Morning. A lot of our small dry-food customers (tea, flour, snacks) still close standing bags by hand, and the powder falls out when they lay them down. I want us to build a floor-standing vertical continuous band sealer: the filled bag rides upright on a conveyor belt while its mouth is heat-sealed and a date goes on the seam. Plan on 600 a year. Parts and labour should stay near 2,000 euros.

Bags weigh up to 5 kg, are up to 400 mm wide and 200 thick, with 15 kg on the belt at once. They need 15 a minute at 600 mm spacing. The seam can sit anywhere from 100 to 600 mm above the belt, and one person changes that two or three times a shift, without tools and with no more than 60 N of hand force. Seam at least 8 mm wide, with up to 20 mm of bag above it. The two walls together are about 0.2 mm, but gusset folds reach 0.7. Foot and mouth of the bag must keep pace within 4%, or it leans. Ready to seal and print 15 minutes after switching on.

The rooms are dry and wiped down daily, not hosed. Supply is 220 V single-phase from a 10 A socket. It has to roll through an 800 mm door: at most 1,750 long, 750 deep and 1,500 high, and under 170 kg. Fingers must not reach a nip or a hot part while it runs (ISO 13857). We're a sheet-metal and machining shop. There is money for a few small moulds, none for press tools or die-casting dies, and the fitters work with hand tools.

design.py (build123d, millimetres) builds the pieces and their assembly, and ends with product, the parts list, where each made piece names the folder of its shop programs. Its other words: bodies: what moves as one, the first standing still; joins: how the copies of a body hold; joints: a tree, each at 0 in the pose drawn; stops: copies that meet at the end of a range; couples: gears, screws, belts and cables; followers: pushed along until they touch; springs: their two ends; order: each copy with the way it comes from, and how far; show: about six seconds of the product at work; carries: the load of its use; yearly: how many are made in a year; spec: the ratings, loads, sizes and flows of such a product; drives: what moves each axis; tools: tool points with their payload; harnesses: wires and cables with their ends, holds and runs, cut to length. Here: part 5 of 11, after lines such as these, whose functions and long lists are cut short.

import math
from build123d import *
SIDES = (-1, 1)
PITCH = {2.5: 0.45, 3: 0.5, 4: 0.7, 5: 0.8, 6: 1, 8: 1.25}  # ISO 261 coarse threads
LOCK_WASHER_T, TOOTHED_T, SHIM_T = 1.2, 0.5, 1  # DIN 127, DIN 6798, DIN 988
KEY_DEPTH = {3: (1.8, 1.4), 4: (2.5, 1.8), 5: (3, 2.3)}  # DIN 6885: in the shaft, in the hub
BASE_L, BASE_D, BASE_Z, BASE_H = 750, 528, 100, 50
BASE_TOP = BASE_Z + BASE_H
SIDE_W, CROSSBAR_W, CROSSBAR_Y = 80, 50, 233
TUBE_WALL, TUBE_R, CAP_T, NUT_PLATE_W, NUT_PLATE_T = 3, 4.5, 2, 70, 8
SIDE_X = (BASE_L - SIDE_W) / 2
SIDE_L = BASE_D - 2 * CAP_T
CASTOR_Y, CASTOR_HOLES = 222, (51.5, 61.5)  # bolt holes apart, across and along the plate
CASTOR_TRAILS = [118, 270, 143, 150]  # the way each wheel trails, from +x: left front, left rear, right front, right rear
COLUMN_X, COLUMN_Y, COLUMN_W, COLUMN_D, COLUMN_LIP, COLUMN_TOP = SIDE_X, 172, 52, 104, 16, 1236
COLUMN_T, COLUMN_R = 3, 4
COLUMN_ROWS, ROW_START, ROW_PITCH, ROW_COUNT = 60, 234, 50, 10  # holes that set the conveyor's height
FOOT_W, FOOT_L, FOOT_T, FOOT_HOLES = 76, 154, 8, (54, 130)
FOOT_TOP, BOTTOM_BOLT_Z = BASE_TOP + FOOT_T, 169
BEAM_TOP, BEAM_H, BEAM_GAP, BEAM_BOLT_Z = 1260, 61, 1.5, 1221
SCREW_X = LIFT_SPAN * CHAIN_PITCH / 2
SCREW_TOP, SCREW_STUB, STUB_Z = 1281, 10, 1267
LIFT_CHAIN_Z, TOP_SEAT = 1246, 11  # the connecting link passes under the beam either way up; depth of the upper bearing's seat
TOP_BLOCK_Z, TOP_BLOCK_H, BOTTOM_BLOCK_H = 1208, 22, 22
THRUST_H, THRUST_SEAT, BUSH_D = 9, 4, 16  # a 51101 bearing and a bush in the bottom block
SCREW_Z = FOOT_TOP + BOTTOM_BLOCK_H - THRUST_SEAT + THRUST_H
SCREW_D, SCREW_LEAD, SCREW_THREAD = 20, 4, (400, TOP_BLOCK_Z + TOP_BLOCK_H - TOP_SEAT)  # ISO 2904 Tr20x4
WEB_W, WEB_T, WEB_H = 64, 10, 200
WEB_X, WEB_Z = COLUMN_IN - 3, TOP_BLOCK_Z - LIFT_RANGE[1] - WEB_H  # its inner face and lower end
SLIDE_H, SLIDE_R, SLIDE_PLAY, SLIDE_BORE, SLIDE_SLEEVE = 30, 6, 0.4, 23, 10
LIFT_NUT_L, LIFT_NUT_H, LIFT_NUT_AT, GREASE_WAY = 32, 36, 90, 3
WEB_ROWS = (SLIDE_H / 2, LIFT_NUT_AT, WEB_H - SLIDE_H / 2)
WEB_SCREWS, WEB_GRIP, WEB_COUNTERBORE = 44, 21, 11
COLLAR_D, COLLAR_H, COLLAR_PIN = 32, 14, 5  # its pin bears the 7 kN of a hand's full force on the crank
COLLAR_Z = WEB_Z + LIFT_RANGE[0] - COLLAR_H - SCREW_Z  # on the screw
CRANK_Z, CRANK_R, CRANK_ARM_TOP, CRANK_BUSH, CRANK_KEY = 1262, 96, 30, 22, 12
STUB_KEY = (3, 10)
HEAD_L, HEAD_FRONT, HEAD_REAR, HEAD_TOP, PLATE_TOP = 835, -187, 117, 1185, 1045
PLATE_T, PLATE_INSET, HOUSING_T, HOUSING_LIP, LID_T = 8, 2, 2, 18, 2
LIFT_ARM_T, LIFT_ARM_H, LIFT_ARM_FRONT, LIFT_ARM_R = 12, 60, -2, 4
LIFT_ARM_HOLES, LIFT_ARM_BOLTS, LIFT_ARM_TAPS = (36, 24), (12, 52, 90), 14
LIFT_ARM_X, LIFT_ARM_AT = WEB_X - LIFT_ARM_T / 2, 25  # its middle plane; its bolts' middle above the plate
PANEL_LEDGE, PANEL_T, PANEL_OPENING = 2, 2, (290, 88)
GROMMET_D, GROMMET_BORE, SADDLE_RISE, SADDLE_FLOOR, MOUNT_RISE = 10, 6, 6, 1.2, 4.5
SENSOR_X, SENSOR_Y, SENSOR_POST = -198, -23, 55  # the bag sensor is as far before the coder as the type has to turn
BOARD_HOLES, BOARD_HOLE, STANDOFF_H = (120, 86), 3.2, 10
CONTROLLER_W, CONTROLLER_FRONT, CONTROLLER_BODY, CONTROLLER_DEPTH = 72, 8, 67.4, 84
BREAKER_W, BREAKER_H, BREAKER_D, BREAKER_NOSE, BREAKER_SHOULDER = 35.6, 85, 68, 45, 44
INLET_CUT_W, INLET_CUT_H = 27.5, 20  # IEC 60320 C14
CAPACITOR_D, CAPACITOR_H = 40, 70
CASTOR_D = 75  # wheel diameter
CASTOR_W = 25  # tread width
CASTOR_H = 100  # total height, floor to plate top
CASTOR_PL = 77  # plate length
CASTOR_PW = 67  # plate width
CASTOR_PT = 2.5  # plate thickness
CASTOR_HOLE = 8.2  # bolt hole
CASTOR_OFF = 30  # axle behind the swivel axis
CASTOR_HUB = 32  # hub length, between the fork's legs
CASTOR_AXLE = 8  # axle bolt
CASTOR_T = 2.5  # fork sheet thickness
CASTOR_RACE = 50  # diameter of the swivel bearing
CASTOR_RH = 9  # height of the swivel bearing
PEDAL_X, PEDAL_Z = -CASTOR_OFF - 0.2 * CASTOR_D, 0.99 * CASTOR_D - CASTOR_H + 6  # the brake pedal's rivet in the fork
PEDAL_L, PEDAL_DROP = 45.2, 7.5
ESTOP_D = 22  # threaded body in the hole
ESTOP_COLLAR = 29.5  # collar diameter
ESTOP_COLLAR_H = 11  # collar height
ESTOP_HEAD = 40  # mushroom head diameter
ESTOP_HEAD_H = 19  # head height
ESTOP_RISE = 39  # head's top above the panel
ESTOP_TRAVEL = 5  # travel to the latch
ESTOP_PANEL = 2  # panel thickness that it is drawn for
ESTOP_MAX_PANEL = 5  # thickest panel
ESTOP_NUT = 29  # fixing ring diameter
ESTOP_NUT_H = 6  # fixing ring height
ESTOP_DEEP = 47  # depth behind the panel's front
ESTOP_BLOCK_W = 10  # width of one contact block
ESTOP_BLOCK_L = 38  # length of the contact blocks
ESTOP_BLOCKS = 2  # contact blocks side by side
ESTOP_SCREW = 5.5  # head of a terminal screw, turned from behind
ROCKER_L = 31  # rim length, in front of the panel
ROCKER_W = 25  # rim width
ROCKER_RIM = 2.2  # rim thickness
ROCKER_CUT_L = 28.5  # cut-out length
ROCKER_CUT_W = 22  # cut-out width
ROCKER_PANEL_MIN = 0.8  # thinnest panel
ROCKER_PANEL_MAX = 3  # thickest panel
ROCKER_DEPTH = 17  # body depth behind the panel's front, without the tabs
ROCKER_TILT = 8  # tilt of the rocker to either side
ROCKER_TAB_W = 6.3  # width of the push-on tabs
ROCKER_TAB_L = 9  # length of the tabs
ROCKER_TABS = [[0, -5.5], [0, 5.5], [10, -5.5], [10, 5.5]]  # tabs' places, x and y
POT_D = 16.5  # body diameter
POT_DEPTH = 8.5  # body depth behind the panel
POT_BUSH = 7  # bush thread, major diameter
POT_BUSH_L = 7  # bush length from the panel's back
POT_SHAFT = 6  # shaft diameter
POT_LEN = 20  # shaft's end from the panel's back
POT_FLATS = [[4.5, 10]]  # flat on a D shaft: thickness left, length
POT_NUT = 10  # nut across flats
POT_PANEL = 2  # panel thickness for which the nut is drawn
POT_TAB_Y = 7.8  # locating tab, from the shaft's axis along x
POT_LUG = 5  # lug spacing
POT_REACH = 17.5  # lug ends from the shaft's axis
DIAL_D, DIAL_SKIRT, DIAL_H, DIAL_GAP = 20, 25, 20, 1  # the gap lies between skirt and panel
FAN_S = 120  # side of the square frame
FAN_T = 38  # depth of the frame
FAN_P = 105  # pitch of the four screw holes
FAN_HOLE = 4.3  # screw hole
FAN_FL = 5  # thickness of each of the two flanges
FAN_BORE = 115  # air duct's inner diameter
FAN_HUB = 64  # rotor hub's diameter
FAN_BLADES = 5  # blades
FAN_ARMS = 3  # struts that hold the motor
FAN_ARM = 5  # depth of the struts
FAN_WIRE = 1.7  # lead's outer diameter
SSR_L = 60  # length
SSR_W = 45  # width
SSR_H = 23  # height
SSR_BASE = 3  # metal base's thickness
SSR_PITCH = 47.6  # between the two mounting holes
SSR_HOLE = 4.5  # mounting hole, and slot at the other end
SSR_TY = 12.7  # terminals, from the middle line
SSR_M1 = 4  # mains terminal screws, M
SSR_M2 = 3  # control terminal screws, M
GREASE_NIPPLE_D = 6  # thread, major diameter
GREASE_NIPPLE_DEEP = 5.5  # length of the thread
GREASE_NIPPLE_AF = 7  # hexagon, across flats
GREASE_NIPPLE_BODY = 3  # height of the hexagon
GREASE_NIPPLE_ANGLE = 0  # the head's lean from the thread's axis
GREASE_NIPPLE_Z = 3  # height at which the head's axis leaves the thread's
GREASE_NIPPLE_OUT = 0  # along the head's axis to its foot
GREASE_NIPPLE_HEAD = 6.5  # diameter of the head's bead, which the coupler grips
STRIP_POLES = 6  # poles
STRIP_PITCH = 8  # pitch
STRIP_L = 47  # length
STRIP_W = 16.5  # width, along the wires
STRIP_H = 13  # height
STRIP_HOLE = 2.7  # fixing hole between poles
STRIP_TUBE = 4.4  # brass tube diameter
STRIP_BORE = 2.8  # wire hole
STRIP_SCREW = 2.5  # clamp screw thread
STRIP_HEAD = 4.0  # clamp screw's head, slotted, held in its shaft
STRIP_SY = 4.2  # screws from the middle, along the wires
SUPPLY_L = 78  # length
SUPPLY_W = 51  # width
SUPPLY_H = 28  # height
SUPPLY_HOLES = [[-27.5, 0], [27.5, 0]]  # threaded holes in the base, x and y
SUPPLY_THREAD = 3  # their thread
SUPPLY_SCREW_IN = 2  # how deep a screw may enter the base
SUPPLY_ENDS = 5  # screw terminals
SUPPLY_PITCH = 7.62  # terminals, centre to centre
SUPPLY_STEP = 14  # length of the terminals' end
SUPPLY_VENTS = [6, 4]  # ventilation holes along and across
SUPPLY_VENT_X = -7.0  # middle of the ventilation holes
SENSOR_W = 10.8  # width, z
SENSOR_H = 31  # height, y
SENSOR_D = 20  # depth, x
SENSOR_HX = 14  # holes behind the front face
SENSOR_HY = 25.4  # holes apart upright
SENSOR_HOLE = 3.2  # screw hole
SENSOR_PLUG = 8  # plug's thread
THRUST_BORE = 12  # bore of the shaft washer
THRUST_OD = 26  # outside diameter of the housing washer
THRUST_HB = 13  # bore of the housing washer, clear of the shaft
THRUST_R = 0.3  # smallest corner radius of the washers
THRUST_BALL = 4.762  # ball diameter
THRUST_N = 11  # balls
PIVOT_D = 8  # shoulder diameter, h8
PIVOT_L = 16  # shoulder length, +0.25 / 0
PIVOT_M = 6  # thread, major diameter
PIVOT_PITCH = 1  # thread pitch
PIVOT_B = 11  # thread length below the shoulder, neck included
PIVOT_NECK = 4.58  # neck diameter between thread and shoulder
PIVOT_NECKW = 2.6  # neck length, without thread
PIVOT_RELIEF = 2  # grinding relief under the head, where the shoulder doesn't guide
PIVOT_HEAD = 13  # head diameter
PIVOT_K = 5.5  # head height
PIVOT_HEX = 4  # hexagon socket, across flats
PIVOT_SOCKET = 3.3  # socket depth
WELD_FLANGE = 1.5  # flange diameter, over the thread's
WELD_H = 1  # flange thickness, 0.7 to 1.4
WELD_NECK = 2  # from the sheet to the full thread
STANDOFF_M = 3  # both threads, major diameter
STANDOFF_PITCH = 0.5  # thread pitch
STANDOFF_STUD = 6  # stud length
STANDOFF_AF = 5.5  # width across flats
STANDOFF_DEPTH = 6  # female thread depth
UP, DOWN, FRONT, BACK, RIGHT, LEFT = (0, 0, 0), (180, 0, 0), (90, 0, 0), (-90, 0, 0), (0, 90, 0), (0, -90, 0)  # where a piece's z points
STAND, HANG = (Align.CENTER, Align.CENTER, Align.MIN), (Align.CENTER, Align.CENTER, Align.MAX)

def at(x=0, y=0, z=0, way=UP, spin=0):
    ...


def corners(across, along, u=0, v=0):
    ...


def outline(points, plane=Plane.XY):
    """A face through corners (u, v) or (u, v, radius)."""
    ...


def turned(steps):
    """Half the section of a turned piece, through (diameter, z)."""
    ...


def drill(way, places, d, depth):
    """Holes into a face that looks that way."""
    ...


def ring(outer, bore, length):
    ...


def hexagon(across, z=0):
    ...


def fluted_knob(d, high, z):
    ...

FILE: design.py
def make_tie_mount():
    """The wires lie on its bridge along x."""
    with BuildPart() as mount:
        with BuildSketch():
            RectangleRounded(19, 19, 1.5)
        extrude(amount=1.8)
        Box(9, 9, MOUNT_RISE, align=STAND)
        with Locations((0, 0, 1.8)):
            Box(4, 9, 1.5, align=STAND, mode=Mode.SUBTRACT)
    return mount.part


def make_toothed_washer(m=4):
    with BuildPart() as washer:
        add(ring(2 * m, m + 0.3, TOOTHED_T))
        with PolarLocations(m, 11):
            Box(2, 0.5, 2, mode=Mode.SUBTRACT)
    return washer.part


def make_cable_gland():
    with BuildPart() as gland:
        revolve(turned([(0, -8), (16, -8), (16, 0), (15.2, 0), (15.2, 5.5), (21.2, 5.5), (21.2, 19), (15.2, 25), (0, 25)]), Axis.Z)
        extrude(hexagon(19), 3.5)
        Hole(3.5)
    return gland.part


def make_stop_disc():
    return ring(53, 22.3, 1)


def make_controller_case():
    """The panel's front is z = 0; two columns of eight screw terminals lie at its back."""
    with BuildPart() as case:
        with BuildSketch():
            RectangleRounded(CONTROLLER_W, CONTROLLER_W, 2)
        extrude(amount=CONTROLLER_FRONT)
        chamfer(case.edges().group_by(Axis.Z)[-1], 1)
        with Locations((0, 0, CONTROLLER_FRONT)):
            Box(CONTROLLER_W - 5, CONTROLLER_W - 5, 1.2, mode=Mode.SUBTRACT)
        Box(CONTROLLER_BODY, CONTROLLER_BODY, CONTROLLER_DEPTH, align=HANG)
        with Locations(*[(0, s * CONTROLLER_BODY / 2, -PANEL_T - 12.5) for s in SIDES]):  # notches for the clamp's pawls
            Box(21, 1.2, 3.1, mode=Mode.SUBTRACT)
        with Locations((0, 0, -CONTROLLER_DEPTH)):
            with GridLocations(CONTROLLER_BODY - 10, 7, 2, 8):
                Box(10, 6, 10, mode=Mode.SUBTRACT)
                with Locations((0, 0, 3)):
                    Cylinder(2.5, 2, align=STAND)
    return case.part


def make_controller_clamp():
    with BuildPart() as clamp:
        with BuildSketch(Plane.XY.offset(-PANEL_T)):
            Rectangle(CONTROLLER_BODY + 4, CONTROLLER_BODY + 4)
            Rectangle(CONTROLLER_BODY, CONTROLLER_BODY, mode=Mode.SUBTRACT)
        extrude(amount=-14)
        for s in SIDES:
            extrude(outline([(s * (CONTROLLER_BODY / 2 + u), -PANEL_T - v) for u, v in ((0.1, 11), (0.1, 14), (-0.5, 14))], Plane.YZ),
                    10, both=True)
    return clamp.part


def make_controller_digits():
    with BuildPart() as digits:
        with BuildSketch(Plane.XY.offset(CONTROLLER_FRONT - 0.6)):
            with Locations(*[(15 * k - 1, 19) for k in (-1, 0, 1)]):
                with GridLocations(0, 7, 1, 3):
                    Rectangle(5.6, 1.6)
                with GridLocations(7.6, 7.6, 2, 2):
                    Rectangle(1.6, 7)
        extrude(amount=0.2)
    return digits.part


def make_controller_keys():
    with BuildPart() as keys:
        with BuildSketch(Plane.XY.offset(CONTROLLER_FRONT - 0.6)):
            with Locations((0, -12.5)):
                with GridLocations(10.5, 25, 3, 2):
                    RectangleRounded(8, 5, 1)
        extrude(amount=2)
    return keys.part


def make_breaker():
    """The rail's face is z = 0."""
    with BuildPart() as breaker:
        with Locations((0, 0, -5.5)):
            Box(BREAKER_W, BREAKER_H, BREAKER_SHOULDER + 5.5, align=STAND)
        Box(BREAKER_W, BREAKER_NOSE, BREAKER_D, align=STAND)
        with Locations((0, 8, BREAKER_D)):
            Box(BREAKER_W - 6, 6, 6, align=STAND)  # lever
        Box(BREAKER_W, 34, 5.5, align=HANG, mode=Mode.SUBTRACT)
        Box(BREAKER_W, 35.2, 1.1, align=HANG, mode=Mode.SUBTRACT)
        with Locations((0, 0, 24)):
            with GridLocations(BREAKER_W / 2, BREAKER_H, 2, 2):
                Box(9, 16, 8, mode=Mode.SUBTRACT)  # terminals
    return breaker.part


def make_mains_inlet():
    """Its flange seats on the wall's outside at z = 0."""
    pins = [(-7, -2), (7, -2), (0, 2)]
    with BuildPart() as inlet:
        with BuildSketch():
            RectangleRounded(31, 24, 2)
        extrude(amount=2.5)
        with BuildSketch():
            RectangleRounded(INLET_CUT_W - 0.4, INLET_CUT_H - 0.4, 2.3)
        extrude(amount=-16)
        extrude(outline([(-12.3, -8.3), (12.3, -8.3), (12.3, 3.3), (7.3, 8.3), (-7.3, 8.3), (-12.3, 3.3)], Plane.XY.offset(-14)), 17,
                mode=Mode.SUBTRACT)
        with Locations(*[(x, y, -14) for x, y in pins]):
            Box(2, 4, 15, align=STAND)
            Box(0.8, 6.3, 10, align=HANG)
        for s in SIDES:  # snaps
            extrude(outline([(s * (INLET_CUT_W / 2 + u), -HOUSING_T - v) for u, v in ((-0.5, 0.1), (0.7, 0.1), (-0.5, 7))], Plane.XZ),
                    4, both=True)
    return inlet.part


def make_capacitor():
    with BuildPart() as capacitor:
        revolve(turned([(0, -8), (8, -8), (8, 0), (CAPACITOR_D, 0, 1), (CAPACITOR_D, CAPACITOR_H, 1), (0, CAPACITOR_H)]), Axis.Z)
        with Locations((0, 0, CAPACITOR_H)):
            with GridLocations(16, 7, 2, 2):
                Box(6.3, 0.8, 9, align=STAND)
    return capacitor.part


# ---------------------------------------------------------------- bought: castors, switches, fan and electrics


def make_castor_plate():
    with BuildPart() as plate:
        with Locations((0, 0, -CASTOR_PT / 2)):
            Box(CASTOR_PL, CASTOR_PW, CASTOR_PT)
        fillet(plate.edges().filter_by(Axis.Z), 2.5 * CASTOR_PT)
        with GridLocations(*CASTOR_HOLES[::-1], 2, 2):
            Hole(CASTOR_HOLE / 2)
        with Locations((0, 0, -CASTOR_PT)):  # upper ball race
            Cone(0.36 * CASTOR_RACE, 0.46 * CASTOR_RACE, 0.45 * CASTOR_RH, rotation=(180, 0, 0), align=STAND)
        floor = CASTOR_PT + CASTOR_RH + CASTOR_T
        with Locations((0, 0, -floor / 2 - 0.2)):  # king pin, riveted under the fork
            Cylinder(CASTOR_AXLE / 2 + 1, floor + 0.4 - CASTOR_PT)
        with Locations((0, 0, -floor - 0.2)):
            Cone(0.8 * CASTOR_AXLE + 1, 0.6 * CASTOR_AXLE, 0.3 * CASTOR_AXLE, rotation=(180, 0, 0), align=STAND)
        Cylinder(0.8 * CASTOR_AXLE, CASTOR_PT, mode=Mode.SUBTRACT)  # the pin's head lies sunk in the plate
    return plate.part


def make_castor_fork():
    top, axle = -CASTOR_PT - CASTOR_RH, CASTOR_D / 2 - CASTOR_H
    with BuildPart() as fork:
        with BuildSketch(Plane.YZ):  # bent sheet: a crown and two legs
            with Locations((0, top - CASTOR_H)):
                RectangleRounded(CASTOR_HUB + 2 * CASTOR_T, 2 * CASTOR_H, 2.5 * CASTOR_T)
                RectangleRounded(CASTOR_HUB, 2 * CASTOR_H - 2 * CASTOR_T, 1.5 * CASTOR_T, mode=Mode.SUBTRACT)
        extrude(amount=2 * CASTOR_D, both=True)
        with BuildSketch(Plane.XZ):  # outline from the side
            with Locations((-CASTOR_OFF, axle)):
                Circle(1.3 * CASTOR_AXLE)
            with Locations((0, top - CASTOR_RH / 2)):
                Rectangle(CASTOR_RACE, CASTOR_RH)
            with Locations((PEDAL_X, PEDAL_Z)):
                Circle(5)
            make_hull()
        extrude(amount=CASTOR_D, both=True, mode=Mode.INTERSECT)
        with Locations((-CASTOR_RACE / 2 - CASTOR_D, 0, top)):  # the crown is open above the pedal
            Box(2 * CASTOR_D, CASTOR_HUB, 6 * CASTOR_T, mode=Mode.SUBTRACT)
        with Locations((0, 0, top)):  # lower ball race
            Cone(CASTOR_RACE / 2, 0.46 * CASTOR_RACE, 0.5 * CASTOR_RH, align=STAND)
        with Locations((0, 0, top)):
            Cylinder(CASTOR_AXLE / 2 + 1.1, 3 * CASTOR_RH, mode=Mode.SUBTRACT)
        with Locations(Location((-CASTOR_OFF, 0, axle), (90, 0, 0))):
            Cylinder(CASTOR_AXLE / 2, CASTOR_HUB + 2 * CASTOR_T + 1.6 * CASTOR_AXLE)
        for side in (-1, 1):  # bolt head and nut
            with BuildSketch(Plane((-CASTOR_OFF, side * (CASTOR_HUB / 2 + CASTOR_T), axle), (1, 0, 0), (0, side, 0))):
                RegularPolygon(0.8 * CASTOR_AXLE, 6, major_radius=False)
            extrude(amount=0.65 * CASTOR_AXLE)
        with Locations(Location((PEDAL_X, 0, PEDAL_Z), (90, 0, 0))):
            Cylinder(2.5, CASTOR_HUB + 2 * CASTOR_T + 2)  # the pedal's rivet
    return fork.part


def make_castor_wheel():
    with BuildPart() as wheel:
        with Locations(Location((-CASTOR_OFF, 0, CASTOR_D / 2 - CASTOR_H), (90, 0, 0))):
            Cylinder(CASTOR_D / 2, CASTOR_W)
        fillet(wheel.edges().filter_by(GeomType.CIRCLE), 0.16 * CASTOR_W)
        for side in (-1, 1):
            with Locations(Location((-CASTOR_OFF, side * CASTOR_W / 2, CASTOR_D / 2 - CASTOR_H), (90, 0, 0))):
                Cylinder(0.38 * CASTOR_D, 0.06 * CASTOR_W, mode=Mode.SUBTRACT)  # the rim lies in from the tread
                Cylinder(0.33 * CASTOR_D, 0.6 * CASTOR_W, mode=Mode.SUBTRACT)
        with Locations(Location((-CASTOR_OFF, 0, CASTOR_D / 2 - CASTOR_H), (90, 0, 0))):
            Cylinder(0.9 * CASTOR_AXLE + 2, CASTOR_HUB - 0.4)
            Cylinder(CASTOR_AXLE / 2 + 0.1, 2 * CASTOR_HUB, mode=Mode.SUBTRACT)
    return wheel.part


def make_castor_pedal():
    knee, tip = (PEDAL_X - 0.18 * CASTOR_D, PEDAL_Z - 2), (PEDAL_X - PEDAL_L, PEDAL_Z - PEDAL_DROP)
    with BuildPart() as pedal:
        with BuildSketch(Plane.XZ):
            with Locations((PEDAL_X, PEDAL_Z)):
                Circle(4)
            with Locations(knee):
                Circle(1.3)
            make_hull()
        extrude(amount=CASTOR_HUB / 2 - 0.4, both=True)
        with BuildSketch(Plane.XZ):  # tread plate for the foot
            with Locations(knee, tip):
                Circle(1.3)
            make_hull()
        extrude(amount=CASTOR_HUB / 2 - 0.4, both=True)
        with Locations(Location((PEDAL_X, 0, PEDAL_Z), (90, 0, 0))):
            Cylinder(2.6, 2 * CASTOR_HUB, mode=Mode.SUBTRACT)
    return pedal.part


def make_estop_body():
    with BuildPart() as body:
        Cylinder(ESTOP_COLLAR / 2, ESTOP_COLLAR_H, align=STAND)
        fillet(body.edges().group_by(Axis.Z)[-1], 1.2)
        Cylinder(ESTOP_D / 2, ESTOP_MAX_PANEL + ESTOP_NUT_H + 2, rotation=(180, 0, 0), align=STAND)
        with Locations((0, 0, ESTOP_COLLAR_H)):
            Cylinder(0.41 * ESTOP_D + 0.15, 2 * ESTOP_TRAVEL + 2, mode=Mode.SUBTRACT)  # the head's stem slides here
    return body.part


def make_estop_head():
    with BuildPart() as head:
        with Locations((0, 0, ESTOP_RISE - ESTOP_HEAD_H / 2)):
            Cylinder(ESTOP_HEAD / 2, ESTOP_HEAD_H)
        fillet(head.edges().group_by(Axis.Z)[-1], 0.5 * ESTOP_HEAD_H)
        fillet(head.edges().group_by(Axis.Z)[0], 1.5)
        with Locations((0, 0, ESTOP_COLLAR_H - 0.8)):
            Cylinder(0.41 * ESTOP_D, ESTOP_RISE - ESTOP_COLLAR_H - 2, align=STAND)
        with BuildSketch(Plane.XY.offset(ESTOP_RISE)):  # arrows that show the way to turn
            for a in (0, 120, 240):
                SlotArc(CenterArc((0, 0), 0.19 * ESTOP_HEAD, a, 60), 0.035 * ESTOP_HEAD)
                with Locations(Location((0.19 * ESTOP_HEAD * math.cos(math.radians(a)), 0.19 * ESTOP_HEAD * math.sin(math.radians(a)), 0),
                                        (0, 0, a + 30))):
                    RegularPolygon(0.07 * ESTOP_HEAD, 3)
        extrude(amount=-0.7, mode=Mode.SUBTRACT)
    return head.part


def make_estop_nut():
    with BuildPart() as nut:
        with Locations((0, 0, -ESTOP_PANEL - ESTOP_NUT_H / 2)):
            Cylinder(ESTOP_NUT / 2, ESTOP_NUT_H)
            with PolarLocations(ESTOP_NUT / 2, 12):
                Cylinder(0.05 * ESTOP_NUT, ESTOP_NUT_H, mode=Mode.SUBTRACT)
            Cylinder(ESTOP_D / 2, ESTOP_NUT_H, mode=Mode.SUBTRACT)
    return nut.part


def make_estop_contacts():
    top = -ESTOP_MAX_PANEL - ESTOP_NUT_H - 2
    with BuildPart() as contacts:
        with Locations((0, 0, top - 3)):
            Box(ESTOP_COLLAR, ESTOP_COLLAR, 6)  # coupling on the body's end
        fillet(contacts.edges().filter_by(Axis.Z), 2)
        with Locations((0, 0, (top - 6 - ESTOP_DEEP) / 2)):
            with GridLocations(ESTOP_BLOCK_W, 0, ESTOP_BLOCKS, 1):
                Box(ESTOP_BLOCK_W - 0.3, ESTOP_BLOCK_L, ESTOP_DEEP + top - 6)
        with GridLocations(ESTOP_BLOCK_W, ESTOP_BLOCK_L, ESTOP_BLOCKS, 2):
            with Locations((0, 0, 8 - ESTOP_DEEP)):
                Box(4.5, 12, 4.5, mode=Mode.SUBTRACT)  # the wire goes in at the block's end
        with GridLocations(ESTOP_BLOCK_W, ESTOP_BLOCK_L - 10, ESTOP_BLOCKS, 2):
            with Locations((0, 0, -ESTOP_DEEP)):
                Cylinder(ESTOP_SCREW / 2 + 0.5, 6, mode=Mode.SUBTRACT)
            with Locations((0, 0, 2.2 - ESTOP_DEEP)):
                Cylinder(ESTOP_SCREW / 2, 2.4)  # terminal screw, sunk
            with Locations((0, 0, 1 - ESTOP_DEEP)):
                Box(ESTOP_SCREW, 1, 1.6, mode=Mode.SUBTRACT)
    return contacts.part


def make_rocker_housing():
    with BuildPart() as housing:
        with Locations((0, 0, ROCKER_RIM / 2)):
            Box(ROCKER_L, ROCKER_W, ROCKER_RIM)
        fillet(housing.edges().filter_by(Axis.Z), 1)
        chamfer(housing.faces().sort_by(Axis.Z)[-1].edges(), 0.5)
        with Locations((0, 0, -ROCKER_DEPTH / 2)):
            Box(ROCKER_CUT_L - 0.3, ROCKER_CUT_W - 0.3, ROCKER_DEPTH)
        with BuildSketch(Plane.XZ):  # snap wedges at both ends; their slopes take every panel thickness
            end = ROCKER_CUT_L / 2
            Polygon((end - 0.2, -ROCKER_PANEL_MIN), (end + 0.1, -ROCKER_PANEL_MIN), (end + 0.6, -ROCKER_PANEL_MAX),
                    (end - 0.2, -ROCKER_DEPTH * 0.65), align=None)
            mirror(about=Plane.YZ)
        extrude(amount=ROCKER_CUT_W * 0.22, both=True)
        with Locations((0, 0, -2.5 - ROCKER_L / 10)):  # well for the rocker
            Box(ROCKER_CUT_L - 2.3, ROCKER_CUT_W - 1.7, ROCKER_L, align=STAND, mode=Mode.SUBTRACT)
        with Locations(Location((0, 0, ROCKER_RIM / 2), (90, 0, 0))):
            Cylinder(0.65, ROCKER_CUT_W - 0.8, mode=Mode.SUBTRACT)  # the rocker's pivots snap in here
        with Locations(*[(x, y, -ROCKER_DEPTH - ROCKER_TAB_L / 2) for x, y in ROCKER_TABS]):
            Box(0.8, ROCKER_TAB_W, ROCKER_TAB_L)
        with Locations(*[Location((x, y, -ROCKER_DEPTH - ROCKER_TAB_L * 0.6), (0, 90, 0)) for x, y in ROCKER_TABS]):
            Cylinder(ROCKER_TAB_W / 7, 2, mode=Mode.SUBTRACT)
    return housing.part


def make_rocker():
    r, slope = ROCKER_CUT_L / 2 - 1.3, math.tan(math.radians(ROCKER_TILT))
    top = ROCKER_RIM / 2 + 0.3  # height of the V's bottom above the pivot
    with BuildPart() as level:
        with BuildSketch(Plane.XZ):
            Circle(r)
            Polygon((0, top), (r, top + r * slope), (r, -2), (-r, -2), (-r, top + r * slope), align=None, mode=Mode.INTERSECT)
        extrude(amount=ROCKER_CUT_W / 2 - 1, both=True)
        with Locations(Location((0, 0, 0), (90, 0, 0))):
            Cylinder(0.6, ROCKER_CUT_W - 0.9)
        with BuildSketch(Plane(Location((0.55 * r, 0, top + 0.55 * r * slope), (0, -ROCKER_TILT, 0)))):
            Rectangle(r * 0.4, 0.6)  # I: on
        extrude(amount=-0.2, mode=Mode.SUBTRACT)
        with BuildSketch(Plane(Location((-0.55 * r, 0, top + 0.55 * r * slope), (0, ROCKER_TILT, 0)))):
            Circle(r * 0.2)  # O: off
            Circle(r * 0.2 - 0.5, mode=Mode.SUBTRACT)
        extrude(amount=-0.2, mode=Mode.SUBTRACT)
    with BuildPart() as rocker:
        with Locations(Location((0, 0, ROCKER_RIM / 2), (0, -ROCKER_TILT, 0))):
            add(level.part)
    return rocker.part


def make_pot_body():
    with BuildPart() as body:
        with Locations((0, 0, -POT_DEPTH / 2)):
            Cylinder(POT_D / 2, POT_DEPTH)
        fillet(body.edges().sort_by(Axis.Z)[0], 0.8)
        with Locations((0, -POT_REACH / 2 + 2.5, -2.6)):  # the track's board, with the lugs riveted on
            Box(3 * POT_LUG - 1, POT_REACH - 5, 1.4)
        with Locations(*[(x, -POT_REACH / 2, -3.55) for x in (-POT_LUG, 0, POT_LUG)]):
            Box(2.2, POT_REACH, 0.5)
        with Locations(*[(x, 1 - POT_REACH, -3.55) for x in (-POT_LUG, 0, POT_LUG)]):
            Cylinder(0.6, 1, mode=Mode.SUBTRACT)
        with Locations((0, 0, POT_BUSH_L / 2)):
            Cylinder(POT_BUSH / 2, POT_BUSH_L)
        chamfer(body.edges().sort_by(Axis.Z)[-1], 0.3)
        with Locations((POT_TAB_Y, 0, 0.5)):
            Box(0.9, 2.4, 2)  # bent from the front plate
        with Locations((0, 0, -1.5)):
            Cylinder(POT_SHAFT / 2 + 0.06, POT_BUSH_L + 2, align=STAND, mode=Mode.SUBTRACT)
    return body.part


def make_pot_shaft():
    with BuildPart() as shaft:
        with Locations((0, 0, POT_LEN / 2 - 0.7)):
            Cylinder(POT_SHAFT / 2, POT_LEN + 1.4)
        chamfer(shaft.edges().sort_by(Axis.Z)[-1], 0.5)
        for thick, length in POT_FLATS:
            with Locations((0, thick - POT_SHAFT / 2 + 5, POT_LEN - length / 2)):
                Box(10, 10, length, mode=Mode.SUBTRACT)
    return shaft.part


def make_pot_nut():
    with BuildPart() as nut:
        with BuildSketch(Plane.XY.offset(POT_PANEL)):
            Circle(POT_NUT / 2 + 0.8)  # washer
        extrude(amount=0.5)
        with BuildSketch(Plane.XY.offset(POT_PANEL + 0.5)):
            RegularPolygon(POT_NUT / 2, 6, major_radius=False)
        extrude(amount=2)
        with Locations((0, 0, POT_PANEL)):
            Cylinder(POT_BUSH / 2 + 0.03, 10, mode=Mode.SUBTRACT)
    return nut.part


def make_dial_knob():
    floor = POT_LEN - POT_PANEL - DIAL_GAP + 0.5
    with BuildPart() as knob:
        add(fluted_knob(DIAL_D, DIAL_H, 0))
        revolve(turned([(0, 0), (DIAL_SKIRT, 0), (DIAL_SKIRT, 1.5), (DIAL_D + 0.5, 3), (0, 3)]), Axis.Z)
        extrude(outline([(0, 1), (DIAL_SKIRT / 2 - 0.5, 1), (DIAL_D / 2 + 1, DIAL_H - 3), (0, DIAL_H - 3)], Plane.YZ), 1.5,
                both=True)  # nose
        drill(DOWN, [(0, 0, 0)], 14, 4.5)
        drill(DOWN, [(0, 0, 0)], POT_SHAFT - 0.01, floor)
        with Locations((0, POT_SHAFT / 2, floor)):  # bears on the shaft's flat
            Box(POT_SHAFT, 3, 8, align=HANG)
        with Locations((0, DIAL_D / 4, DIAL_H)):
            Box(1.2, 6, 0.8, mode=Mode.SUBTRACT)  # pointer
    return knob.part


def make_fan_frame():
    with BuildPart() as frame:
        with BuildSketch(Plane.XY, Plane.XY.offset(FAN_T - FAN_FL)):
            RectangleRounded(FAN_S, FAN_S, (FAN_S - FAN_P) * 0.42)
        extrude(amount=FAN_FL)
        with Locations((0, 0, FAN_T / 2)):
            Cylinder(FAN_S / 2 - 0.2, FAN_T)
            Cylinder(FAN_BORE / 2, FAN_T, mode=Mode.SUBTRACT)
        with Locations((0, 0, FAN_ARM / 2)):
            Cylinder(FAN_HUB / 2, FAN_ARM)  # motor's base
        reach = (FAN_BORE + 1 - FAN_HUB) / 2 + 1
        for k in range(FAN_ARMS):
            with Locations(Location((0, 0, 0), (0, 0, 360 / FAN_ARMS * k - 90)) * Location((FAN_HUB / 2 - 1 + reach / 2, 0, FAN_ARM / 2))):
                Box(reach, 2 * FAN_WIRE + 1.4, FAN_ARM)
        with Locations(*[(x, y, FAN_T / 2) for x in (-FAN_P / 2, FAN_P / 2) for y in (-FAN_P / 2, FAN_P / 2)]):
            Cylinder(FAN_HOLE / 2, FAN_T, mode=Mode.SUBTRACT)
        with Locations((0, -FAN_HUB / 2 + 1 - FAN_S / 2, FAN_WIRE / 2)):
            Box(2 * FAN_WIRE + 0.1, FAN_S, FAN_WIRE + 0.1, mode=Mode.SUBTRACT)  # the leads' channel, out through the flange
    return frame.part


def make_fan_rotor():
    low, high = FAN_ARM + 0.4, FAN_T - 0.5
    tall, tip = high - low - 0.8, FAN_BORE / 2 - 0.012 * FAN_S - 0.1
    with BuildPart() as blade:
        for r, lean in ((FAN_HUB / 2 - 0.6, 48), (tip + 2, 28)):
            c, s = math.cos(math.radians(lean)), math.sin(math.radians(lean))
            half = tall / s / 2 * 0.94
            with BuildSketch(Plane((r, 0, (low + high) / 2), (0, c, s), (1, 0, 0))):
                with BuildLine():
                    ThreePointArc((-half, 0), (0, half * 0.14 + 0.5 + FAN_S / 150), (half, 0))
                    ThreePointArc((half, 0), (0, half * 0.14), (-half, 0))
                make_face()
        loft()
        with Locations((0, 0, (low + high) / 2)):
            Cylinder(tip, high - low, mode=Mode.INTERSECT)
    with BuildPart() as rotor:
        with Locations((0, 0, (low + high) / 2)):
            Cylinder(FAN_HUB / 2, high - low)
        fillet(rotor.edges().group_by(Axis.Z)[-1], FAN_HUB * 0.04)
        for k in range(FAN_BLADES):
            add(blade.part.rotate(Axis.Z, 360 / FAN_BLADES * k))
    return rotor.part


def make_relay_base():
    with BuildPart() as base:
        with Locations((0, 0, SSR_BASE / 2)):
            Box(SSR_L, SSR_W, SSR_BASE)
        fillet(base.edges().filter_by(Axis.Z), 2)
        with Locations((-SSR_PITCH / 2, 0, SSR_BASE), (SSR_PITCH / 2, 0, SSR_BASE)):
            Hole(SSR_HOLE / 2)
        with Locations((SSR_PITCH / 2 + 10, 0, SSR_BASE / 2)):
            Box(20, SSR_HOLE, SSR_BASE, mode=Mode.SUBTRACT)
    return base.part


def make_relay_body():
    tall = SSR_H - SSR_BASE
    seat = SSR_BASE + 0.55 * tall  # the terminals' level
    with BuildPart() as body:
        with Locations((0, 0, SSR_BASE + tall / 2)):
            Box(SSR_L - 1, SSR_W - 1, tall)
        fillet(body.edges().filter_by(Axis.Z), 2)
        fillet(body.faces().sort_by(Axis.Z)[-1].edges(), 0.8)
        for end in (-1, 1):
            with Locations((end * SSR_PITCH / 2, 0, SSR_BASE + tall / 2)):  # room for the mounting screw's head
                Cylinder(SSR_HOLE + 0.5, tall, mode=Mode.SUBTRACT)
            with Locations((end * (SSR_PITCH / 2 + 10), 0, SSR_BASE + tall / 2)):
                Box(20, 2 * SSR_HOLE + 1, tall, mode=Mode.SUBTRACT)
            with Locations(*[(end * (SSR_PITCH / 2 + 3), side * SSR_TY, seat + 10) for side in (-1, 1)]):
                Box(17, 11, 20, mode=Mode.SUBTRACT)
        with Locations((8, 0, SSR_H)):
            Cylinder(1.5, 2, mode=Mode.SUBTRACT)
    return body.part


def make_relay_terminals():
    seat = SSR_BASE + 0.55 * (SSR_H - SSR_BASE)
    with BuildPart() as terminals:
        for end, size in ((-1, SSR_M1), (1, SSR_M2)):
            for side in (-1, 1):
                with Locations((end * (SSR_PITCH / 2 + 0.5), side * SSR_TY, seat + 0.5)):
                    Box(10, 9, 1)
                with Locations((end * (SSR_PITCH / 2 + 0.5), side * SSR_TY, seat + 1 + 0.35 * size)):
                    Cylinder(size, 0.7 * size)
                with Locations((end * (SSR_PITCH / 2 + 0.5), side * SSR_TY, seat + 1 + 0.7 * size)):
                    Box(0.3 * size, 1.3 * size, 0.6 * size, mode=Mode.SUBTRACT)
                    Box(1.3 * size, 0.3 * size, 0.6 * size, mode=Mode.SUBTRACT)
    return terminals.part

def make_grease_nipple():
    lean = math.radians(GREASE_NIPPLE_ANGLE)
    along = (math.sin(lean), 0, math.cos(lean))
    with BuildPart() as nipple:
        Cylinder(GREASE_NIPPLE_D / 2, GREASE_NIPPLE_DEEP, align=(Align.CENTER, Align.CENTER, Align.MAX))
        chamfer(nipple.edges().group_by(Axis.Z)[0], 0.6)
        with BuildSketch():
            RegularPolygon(GREASE_NIPPLE_AF / 2, 6, major_radius=False, rotation=30)  # a flat faces +x
        extrude(amount=GREASE_NIPPLE_BODY)
        with BuildSketch(Plane(origin=(0, 0, GREASE_NIPPLE_Z), x_dir=(along[2], 0, -along[0]), z_dir=(0, -1, 0))):  # half the head
            f = GREASE_NIPPLE_OUT
            Polygon((0, 0), (3, 0), (3, f), (2.45, f + 1.4), (2.45, f + 2.8), (GREASE_NIPPLE_HEAD / 2, f + 3.8),
                    (GREASE_NIPPLE_HEAD / 2, f + 4.9), (1.6, f + 7.5), (0, f + 7.5), align=None)
        revolve(axis=Axis((0, 0, GREASE_NIPPLE_Z), along))
        with Locations(Plane(origin=(0, 0, GREASE_NIPPLE_Z), x_dir=(along[2], 0, -along[0]), z_dir=along).offset(GREASE_NIPPLE_OUT + 7.5)):
            Cylinder(1, 1, mode=Mode.SUBTRACT)
            with Locations((0, 0, -0.9)):
                Sphere(0.9)  # the ball that closes it
        with Locations((0, 0, -GREASE_NIPPLE_DEEP)):
            Cylinder(1.25, GREASE_NIPPLE_DEEP + GREASE_NIPPLE_Z, align=(Align.CENTER, Align.CENTER, Align.MIN), mode=Mode.SUBTRACT)
    return nipple.part


def make_strip_housing():
    mid = 1.2 + STRIP_TUBE / 2
    with BuildPart() as housing:
        with BuildSketch():
            Rectangle(STRIP_L - 2, STRIP_HOLE + 2.4)  # the web that joins the poles
        extrude(amount=2.5)
        with GridLocations(STRIP_PITCH, 1, STRIP_POLES, 1):
            Box(STRIP_PITCH - 1, STRIP_W, mid + STRIP_TUBE / 2 + 0.8, align=STAND)
            with Locations((0, -STRIP_SY), (0, STRIP_SY)):
                Cylinder(STRIP_HEAD / 2 + 1.05, STRIP_H, align=STAND)
        with GridLocations(STRIP_PITCH, 1, STRIP_POLES - 1, 1):
            Cylinder(STRIP_HOLE / 2, 3 * STRIP_H, mode=Mode.SUBTRACT)  # for the fixing screws, whose heads sit between the towers
        with GridLocations(STRIP_PITCH, 1, STRIP_POLES, 1):
            with Locations(Location((0, 0, mid), (90, 0, 0))):
                Cylinder(STRIP_TUBE / 2 + 0.03, STRIP_W + 1, mode=Mode.SUBTRACT)
            with Locations((0, -STRIP_SY, mid), (0, STRIP_SY, mid)):
                Cylinder(STRIP_SCREW / 2 + 0.5, STRIP_H, align=STAND, mode=Mode.SUBTRACT)
            with Locations((0, -STRIP_SY, mid + STRIP_TUBE / 2), (0, STRIP_SY, mid + STRIP_TUBE / 2)):
                Cylinder(STRIP_HEAD / 2 + 0.25, STRIP_H, align=STAND, mode=Mode.SUBTRACT)  # room for the head to come down
    return housing.part


def make_strip_tubes():
    with BuildPart() as tubes:
        with GridLocations(STRIP_PITCH, 1, STRIP_POLES, 1):
            with Locations(Location((0, 0, 1.2 + STRIP_TUBE / 2), (90, 0, 0))):
                Cylinder(STRIP_TUBE / 2, STRIP_W - 4)
                Cylinder(STRIP_BORE / 2, STRIP_W, mode=Mode.SUBTRACT)
            with Locations((0, -STRIP_SY, 1.2 + STRIP_TUBE / 2), (0, STRIP_SY, 1.2 + STRIP_TUBE / 2)):
                Cylinder(STRIP_SCREW / 2 + 0.03, STRIP_H, align=STAND, mode=Mode.SUBTRACT)
    return tubes.part


def make_strip_screws():
    tip = 1.2 + STRIP_TUBE / 2 + STRIP_BORE / 2
    with BuildPart() as screws:
        with GridLocations(STRIP_PITCH, 1, STRIP_POLES, 1):
            with Locations((0, -STRIP_SY, tip), (0, STRIP_SY, tip)):
                Cylinder(STRIP_SCREW / 2, STRIP_H - 1.5 - tip, align=STAND)
            with Locations((0, -STRIP_SY, STRIP_H - 1.5), (0, STRIP_SY, STRIP_H - 1.5)):
                Cylinder(STRIP_HEAD / 2, 0.7 * STRIP_SCREW, align=HANG)
                Box(STRIP_HEAD + 1, 0.8, 1.8, mode=Mode.SUBTRACT)
    return screws.part


def make_power_supply():
    edge = SUPPLY_L / 2 - SUPPLY_STEP  # the cover ends here, the terminals begin
    side = -SUPPLY_W / 2 + 3 + SUPPLY_ENDS * SUPPLY_PITCH / 2  # middle of the terminals
    with BuildPart() as supply:
        with Locations((-SUPPLY_STEP / 2, 0, 0)):
            Box(SUPPLY_L - SUPPLY_STEP, SUPPLY_W, SUPPLY_H, align=STAND)
        Box(SUPPLY_L, SUPPLY_W, 1.5, align=STAND)
        with Locations((edge + SUPPLY_STEP / 2 - 1, side, 0)):
            Box(SUPPLY_STEP - 2, SUPPLY_ENDS * SUPPLY_PITCH + 1.5, SUPPLY_H - 13, align=STAND)
        with Locations(*[(edge + SUPPLY_STEP / 2 - 1, side + (k - SUPPLY_ENDS / 2) * SUPPLY_PITCH, 0) for k in range(SUPPLY_ENDS + 1)]):
            Box(SUPPLY_STEP - 2, 1.5, SUPPLY_H - 5, align=STAND)
        with Locations(*[(edge + SUPPLY_STEP / 2, side + (k + 0.5 - SUPPLY_ENDS / 2) * SUPPLY_PITCH, SUPPLY_H - 13)
                         for k in range(SUPPLY_ENDS)]):
            Cylinder(SUPPLY_PITCH * 0.35, 2.5, align=STAND)  # terminal screws
        with Locations(*[(edge + SUPPLY_STEP / 2, side + (k + 0.5 - SUPPLY_ENDS / 2) * SUPPLY_PITCH, SUPPLY_H - 10.5)
                         for k in range(SUPPLY_ENDS)]):
            Box(SUPPLY_PITCH * 0.6, 1, 1.6, mode=Mode.SUBTRACT)
        with Locations(Location((edge, SUPPLY_W / 2 - 5, SUPPLY_H / 2), (0, 90, 0))):
            Cylinder(2.5, 4, align=STAND)  # trims the output voltage
        with Locations((SUPPLY_VENT_X, 0, SUPPLY_H)):
            with GridLocations(8, 8, *SUPPLY_VENTS):
                Cylinder(2.5, 2, mode=Mode.SUBTRACT)
        with Locations(*[(x, y, 0) for x, y in SUPPLY_HOLES]):
            Cylinder(SUPPLY_THREAD / 2, SUPPLY_SCREW_IN, align=STAND, mode=Mode.SUBTRACT)
    return supply.part


def make_sensor_housing():
    with BuildPart() as housing:
        Box(SENSOR_D, SENSOR_H, SENSOR_W, align=(Align.MAX, Align.CENTER, Align.MIN))
        fillet(housing.edges().filter_by(Axis.Z), 0.8)
        with Locations((0, 0, SENSOR_W / 2)):
            Box(2, SENSOR_H * 0.6, SENSOR_W * 0.75, mode=Mode.SUBTRACT)
        with Locations((-SENSOR_HX, SENSOR_HY / 2, 0), (-SENSOR_HX, -SENSOR_HY / 2, 0)):
            Cylinder(SENSOR_HOLE / 2, 3 * SENSOR_W, mode=Mode.SUBTRACT)
        with Locations(Location((-SENSOR_D * 0.3, -SENSOR_H / 2, SENSOR_W / 2), (90, 0, 0))):
            Cylinder(SENSOR_PLUG / 2, 11, align=STAND)
    return housing.part


def make_sensor_lens():
    with BuildPart() as lens:
        with Locations((-0.55, 0, SENSOR_W / 2)):
            Box(0.9, SENSOR_H * 0.6 - 0.1, SENSOR_W * 0.75 - 0.1)
    return lens.part


def thrust_washer(bore, outside):
    with BuildPart() as washer:
        Cylinder(outside / 2, (THRUST_H - 0.55 * THRUST_BALL) / 2, align=STAND)
        Cylinder(bore / 2, THRUST_H, mode=Mode.SUBTRACT)
        fillet(washer.edges().filter_by(GeomType.CIRCLE).group_by(Axis.Z)[0], THRUST_R)
        with Locations((0, 0, THRUST_H / 2 + 0.02 * THRUST_BALL - 0.02)):
            Torus((THRUST_BORE + THRUST_OD) / 4, 0.52 * THRUST_BALL, mode=Mode.SUBTRACT)  # the groove that the balls run in
    return washer.part


def make_thrust_housing_washer():
    return thrust_washer(THRUST_HB, THRUST_OD)


def make_thrust_balls():
    with BuildPart() as balls:
        Cylinder((THRUST_BORE + THRUST_OD) / 4 + 0.58 * THRUST_BALL, 0.35 * THRUST_BALL)  # the cage
        Cylinder((THRUST_BORE + THRUST_OD) / 4 - 0.58 * THRUST_BALL, THRUST_H, mode=Mode.SUBTRACT)
        with PolarLocations((THRUST_BORE + THRUST_OD) / 4, THRUST_N):
            Sphere(THRUST_BALL / 2)
    return Pos(0, 0, THRUST_H / 2) * balls.part


def make_thrust_shaft_washer():
    return Location((0, 0, THRUST_H), (180, 0, 0)) * thrust_washer(THRUST_BORE, THRUST_OD - 0.2)


def make_shoulder_screw():
    with BuildPart() as screw:
        with Locations((0, 0, PIVOT_L + PIVOT_K)):
            Cylinder(PIVOT_HEAD / 2, PIVOT_K, align=HANG)
        chamfer(screw.edges().group_by(Axis.Z)[-1], 0.04 * PIVOT_HEAD)
        with BuildSketch(Plane.XY.offset(PIVOT_L + PIVOT_K)):
            RegularPolygon(PIVOT_HEX / 2, 6, major_radius=False)
        extrude(amount=-PIVOT_SOCKET, mode=Mode.SUBTRACT)
        with Locations((0, 0, PIVOT_L)):
            Cylinder(0.47 * PIVOT_D, PIVOT_RELIEF, align=HANG)
        with Locations((0, 0, PIVOT_L - PIVOT_RELIEF)):
            Cylinder(PIVOT_D / 2, PIVOT_L - PIVOT_RELIEF, align=HANG)  # the ground shoulder
        chamfer(screw.edges().group_by(Axis.Z)[0], 0.03 * PIVOT_D)
        Cylinder(PIVOT_NECK / 2, PIVOT_NECKW, align=HANG)
        with Locations((0, 0, -PIVOT_NECKW)):
            Cylinder(PIVOT_M / 2, PIVOT_B - PIVOT_NECKW, align=HANG)  # the thread, at its major diameter
        chamfer(screw.edges().group_by(Axis.Z)[0], 0.6 * PIVOT_PITCH)
    return screw.part


def make_weld_stud(m, length):
    with BuildPart() as stud:
        Cylinder((m + WELD_FLANGE) / 2, WELD_H, align=STAND)
        chamfer(stud.edges().group_by(Axis.Z)[-1], 0.25 * WELD_H)
        Cylinder(m / 2 - 0.33 * PITCH[m], WELD_NECK, align=STAND)  # plain neck, where the rolled thread runs out
        with Locations((0, 0, WELD_NECK)):
            Cylinder(m / 2, length - WELD_NECK, align=STAND)  # the thread, at its major diameter
        chamfer(stud.edges().group_by(Axis.Z)[-1], 0.6 * PITCH[m])
    return stud.part


def make_standoff(length=STANDOFF_H):
    with BuildPart() as standoff:
        Cylinder(0.59 * STANDOFF_AF, length, align=STAND)
        chamfer(standoff.edges().filter_by(GeomType.CIRCLE), 0.08 * STANDOFF_AF)  # turned ends, which cut the hexagon's corners
        with BuildSketch():
            RegularPolygon(STANDOFF_AF / 2, 6, major_radius=False, rotation=30)
        extrude(amount=length, mode=Mode.INTERSECT)
        with Locations((0, 0, length)):
            Cylinder(STANDOFF_M / 2, STANDOFF_DEPTH, align=HANG, mode=Mode.SUBTRACT)  # female thread, at its major diameter
        Cylinder(STANDOFF_M / 2 - 0.65 * STANDOFF_PITCH, 1.5 * STANDOFF_PITCH, align=HANG)  # undercut
        with Locations((0, 0, -1.5 * STANDOFF_PITCH)):
            Cylinder(STANDOFF_M / 2, STANDOFF_STUD - 1.5 * STANDOFF_PITCH, align=HANG)  # stud
        chamfer(standoff.edges().group_by(Axis.Z)[0], 0.6 * STANDOFF_PITCH)
    return standoff.part


def make_sensor_post():
    return make_standoff(SENSOR_POST)


# ---------------------------------------------------------------- parts list: every piece, and the body and place of each copy

PIECES, PLACES, BODIES, JOINS = {}, {}, {"frame": []}, []


def on(body, *places):
    return [(body, place) for place in places]


def listed(name, entry, copies):
    PIECES[name], PLACES[name] = entry, [place for _, place in copies]
    for k, (body, _) in enumerate(copies, 1):
        BODIES.setdefault(body, []).append(f"{name}-{k}")


def made(name, stuff, copies, **more):
    listed(name, {"folder": name.lower().replace(" ", "_"), "material": stuff[0], "finish": stuff[1], **more}, copies)


def bought(name, sold_as, copies, material=None, finish=None, grams=None, **more):
    listed(name, {"bought": sold_as, **{k: v for k, v in (("material", material), ("finish", finish), ("grams", grams)) if v}, **more},
           copies)


def every(name, *numbers):
    return [f"{name}-{k}" for k in numbers or range(1, len(PLACES[name]) + 1)]


def place_of(copy):
    name, _, k = copy.rpartition("-")
    return PLACES[name][int(k) - 1]


def body_of(copy):
    return next(body for body, copies in BODIES.items() if copy in copies)


def upon(hosts, *places):
    """Copies at these places in each host's own coordinates, on the host's body."""
    return [(body_of(host), place_of(host) * place) for host in (every(hosts) if isinstance(hosts, str) else hosts)
            for place in places or [at()]]


def join(name, hosts, how):
    """Joins the copies of a piece to their hosts, as many to each."""
    copies, hosts = every(name), every(hosts) if isinstance(hosts, str) else hosts
    JOINS.extend([copy, hosts[k * len(hosts) // len(copies)], how] for k, copy in enumerate(copies))


def bearings(name, number, seats, grams=None, kind="", floating=()):
    """Ball bearings as two rings; each seat is (shaft, housing, height in the housing). The floating outer rings are pushed in by hand."""
    places = [place_of(housing) * (z if isinstance(z, Location) else at(z=z)) for _, housing, z in seats]
    for k, part in enumerate(("inner ring", "outer ring")):
        copies = [(body_of(seat[k]), place) for seat, place in zip(seats, places)]
        if grams:
            bought(f"{name} {part}", f"ball bearing {number}-2Z{kind}", copies, "bearing steel 100Cr6", "steel", grams[k])
        else:
            bought(f"{name} {part}", f"BEARING {number}", copies)
        JOINS.extend([f"{name} {part}-{n}", seat[k], "press"] for n, seat in enumerate(seats, 1)
                     if seat[k] != "Tail axle-1" and not (k and n in floating))


def thread(male, d, start, end, pitch=None):
    start, end = [list(p) if isinstance(p, tuple) else [0, 0, p] for p in (start, end)]
    return {"male": male, "d": d, "pitch": pitch or PITCH[d], "from": start, "to": end}


def key_at(d, z, width):
    return at(d / 2 - KEY_DEPTH[width][0], 0, z)


STAINLESS, POLISHED = ("stainless steel 304", "stainless steel"), ("stainless steel 304", "polished stainless steel")
HARD_STAINLESS = ("stainless steel 17-4PH", "stainless steel")  # clinch nuts are harder than the 304 sheet that they bite into
PLATED, TURNED_STEEL = ("mild steel S235", "zinc steel"), ("free-cutting steel 11SMnPb30", "zinc steel")
SHAFT_STEEL, SPRING, BRONZE = ("steel C45", "steel"), ("stainless steel 304", "stainless steel"), ("bronze CuSn12", "bronze")
BLACKENED, BLACK_PAINT, CHROMED = ("steel C45", "blackened steel"), ("mild steel S235", "black paint"), ("steel C45", "chrome")
ALUMINIUM, BRASS, NYLON = ("aluminium 6061-T6", "aluminium"), ("brass C360", "brass"), ("PA6 cast", "#e8e2cc plastic")
IRON, BLACK_TURNED, YELLOW_ZINC = ("cast iron", "black paint"), (TURNED_STEEL[0], "blackened steel"), (PLATED[0], "yellow zinc steel")
ACROSS = Location(Plane.YZ)  # a flat piece stood across the machine: its x along y, its y up
HANDED = {-1: 180, 1: 0}  # a piece of the right side is turned round for the left

# Base
made("Base side", STAINLESS, on("frame", *[at(s * SIDE_X, 0, BASE_Z + BASE_H / 2) for s in SIDES]))
made("Crossbar", STAINLESS, on("frame", *[at(0, s * CROSSBAR_Y, BASE_Z + BASE_H / 2) for s in SIDES]))
made("Castor nut plate", STAINLESS, upon("Base side", *[at(0, s * CASTOR_Y, TUBE_WALL - BASE_H / 2, spin=HANDED[s]) for s in SIDES]))
made("Foot nut plate", STAINLESS, upon("Base side", at(0, COLUMN_Y, BASE_H / 2 - TUBE_WALL - NUT_PLATE_T)))
made("Base cap", STAINLESS, upon("Base side", at(0, -SIDE_L / 2, 0, FRONT), at(0, SIDE_L / 2, 0, BACK)))
for name in ("Castor nut plate", "Foot nut plate", "Base cap"):
    join(name, "Base side", "weld")
JOINS += [[bar, side, "weld"] for bar in every("Crossbar") for side in every("Base side")]
CASTOR = "swivel castor with brake, 75 x 25 PU, plate 77 x 67, 75 kg"
CASTOR_PLACES = corners(2 * SIDE_X, 2 * CASTOR_Y)
CASTOR_FORKS = [at(x, y, BASE_Z, spin=trail - 180) for (x, y), trail in zip(CASTOR_PLACES, CASTOR_TRAILS)]
bought("Castor plate", CASTOR, on("frame", *[at(x, y, BASE_Z, spin=90) for x, y in CASTOR_PLACES]), "zinc steel", "zinc steel", 153)
bought("Castor fork", CASTOR, [(f"castor {k}", p) for k, p in enumerate(CASTOR_FORKS, 1)], "zinc steel", "zinc steel", 232)
bought("Castor wheel", CASTOR, [(f"castor wheel {k}", p) for k, p in enumerate(CASTOR_FORKS, 1)], "rubber", "#6b6f7a plastic", 87)
bought("Castor pedal", CASTOR, [(f"castor pedal {k}", p) for k, p in enumerate(CASTOR_FORKS, 1)], "zinc steel", "zinc steel", 39)
bought("Castor bolt", "ISO4017 M8x16", upon("Castor plate", *[at(x, y, -CASTOR_PT, DOWN) for y, x in corners(*CASTOR_HOLES)]))

# Columns, beam and lift
made("Foot plate", STAINLESS, on("frame", *[at(s * COLUMN_X, COLUMN_Y, BASE_TOP, spin=HANDED[s]) for s in SIDES]))
made("Column", STAINLESS, upon("Foot plate", at(z=FOOT_T)))
bought("Foot bolt", "ISO4762 M8x20", upon("Foot plate", *[at(x, y, FOOT_T) for x, y in corners(*FOOT_HOLES)]), finish="blackened steel")
made("Bottom block", PLATED, upon("Column", at(SCREW_X - COLUMN_X)))
bought("Bottom bolt", "ISO4762 M8x20",
       upon("Column", *[at(COLUMN_W / 2, s * COLUMN_ROWS / 2, BOTTOM_BOLT_Z - FOOT_TOP, RIGHT) for s in SIDES]), finish="blackened steel")
bought("Foot bush", "sintered bronze bush 12 x 16 x 18", upon("Bottom block"), "sintered bronze", "bronze", 10.8)
made("Top beam", STAINLESS, on("frame", at(0, COLUMN_Y, BEAM_TOP)))
made("Beam tab", STAINLESS, upon("Column", at(COLUMN_W / 2 - 2 * COLUMN_T, 0, BEAM_BOLT_Z - FOOT_TOP) * ACROSS))
made("Top block", PLATED, upon("Column", at(SCREW_X - COLUMN_X, 0, TOP_BLOCK_Z - FOOT_TOP)))
bought("Beam bolt", "ISO4762 M8x20", upon("Column", *[at(COLUMN_W / 2, s * COLUMN_ROWS / 2, BEAM_BOLT_Z - FOOT_TOP, RIGHT) for s in SIDES]),
       finish="blackened steel")
made("Lift screw", SHAFT_STEEL, [(body, at(s * SCREW_X, COLUMN_Y, SCREW_Z, spin=180)) for body, s in (("left screw", -1), ("crank", 1))],
     threads=[thread(True, SCREW_D, *[z - SCREW_Z for z in SCREW_THREAD], SCREW_LEAD)])
THRUST = "thrust ball bearing 51101, 12 x 26 x 9"
bought("Thrust housing washer", THRUST, upon("Bottom block", at(z=BOTTOM_BLOCK_H - THRUST_SEAT)), "bearing steel 100Cr6", "steel", 8.1)
bought("Thrust balls", THRUST, list(zip(("left cage", "right cage"), PLACES["Thrust housing washer"])), "bearing steel 100Cr6",
       "steel", 5.5)
bought("Thrust shaft washer", THRUST, upon("Lift screw", at(z=-THRUST_H)), "bearing steel 100Cr6", "steel", 8.4)
bearings("Lift bearing", 6002, [(f"Lift screw-{k}", f"Top block-{k}", TOP_BLOCK_H - TOP_SEAT) for k in (1, 2)])
made("Stop collar", TURNED_STEEL, upon("Lift screw", at(z=COLLAR_Z)))
bought("Collar pin", "slotted spring pin ISO 8752 5 x 30", upon("Stop collar", at(z=COLLAR_H / 2, way=RIGHT)), "spring steel",
       "blackened steel", 3)
made("Carriage web", PLATED, on("head", *[at(s * WEB_X, COLUMN_Y, WEB_Z, spin=HANDED[s]) for s in SIDES]))
made("Slide block", NYLON, upon("Carriage web", *[at(SCREW_X - WEB_X, 0, z) for z in (SLIDE_H / 2, WEB_H - SLIDE_H / 2)]))
bought("Slide sleeve", "steel compression limiter 10 x 6.4 x 21",
       upon("Slide block", *[at(WEB_X + WEB_T - SCREW_X, s * WEB_SCREWS / 2, 0, RIGHT) for s in SIDES]), "zinc steel", "zinc steel", 7.6)
made("Lift nut", BRONZE, upon("Carriage web", at(SCREW_X - WEB_X, 0, LIFT_NUT_AT)),
     threads=[thread(False, SCREW_D, -LIFT_NUT_H / 2, LIFT_NUT_H / 2, SCREW_LEAD)])
bought("Carriage screw", "ISO4762 M6x30",
       upon("Carriage web", *[at(WEB_T + WEB_GRIP, s * WEB_SCREWS / 2, z, RIGHT) for z in WEB_ROWS for s in SIDES]))
made("Carriage arm", PLATED, on("head", *[at(s * LIFT_ARM_X, COLUMN_Y, PLATE_TOP) for s in SIDES]))
bought("Carriage bolt", "ISO4762 M8x20",
       upon("Carriage web", *[at(-LIFT_ARM_T, y, z, LEFT) for y, z in corners(*LIFT_ARM_HOLES, 0, PLATE_TOP + LIFT_ARM_AT - WEB_Z)]))
CRANK = "crank handle 96 mm with revolving grip, bore 10 keyed"
bought("Crank", CRANK, upon(["Lift screw-2"], at(z=CRANK_Z - SCREW_Z)), "PA6-GF30", "black plastic", 62)
bought("Crank bush", CRANK, upon("Crank"), "zinc steel", "zinc steel", 38,
       threads=[thread(False, 5, (0, CRANK_BUSH / 2, CRANK_KEY), (0, SCREW_STUB / 2, CRANK_KEY))])
bought("Crank grip", CRANK, on("crank grip", at(SCREW_X + CRANK_R, COLUMN_Y, CRANK_Z + CRANK_ARM_TOP + 0.3)), "PA6-GF30",
       "black plastic", 25)
bought("Crank key", "parallel key DIN6885 A 3 x 3 x 10", upon("Lift screw", key_at(SCREW_STUB, CRANK_Z + CRANK_KEY - SCREW_Z, STUB_KEY[0])),
       "steel C45", "steel", 0.7)
bought("Crank screw", "ISO4026 M5x6", upon("Crank", at(0, CRANK_BUSH / 2, CRANK_KEY, BACK)))
join("Column", "Foot plate", "weld")
join("Thrust housing washer", "Bottom block", "rests")
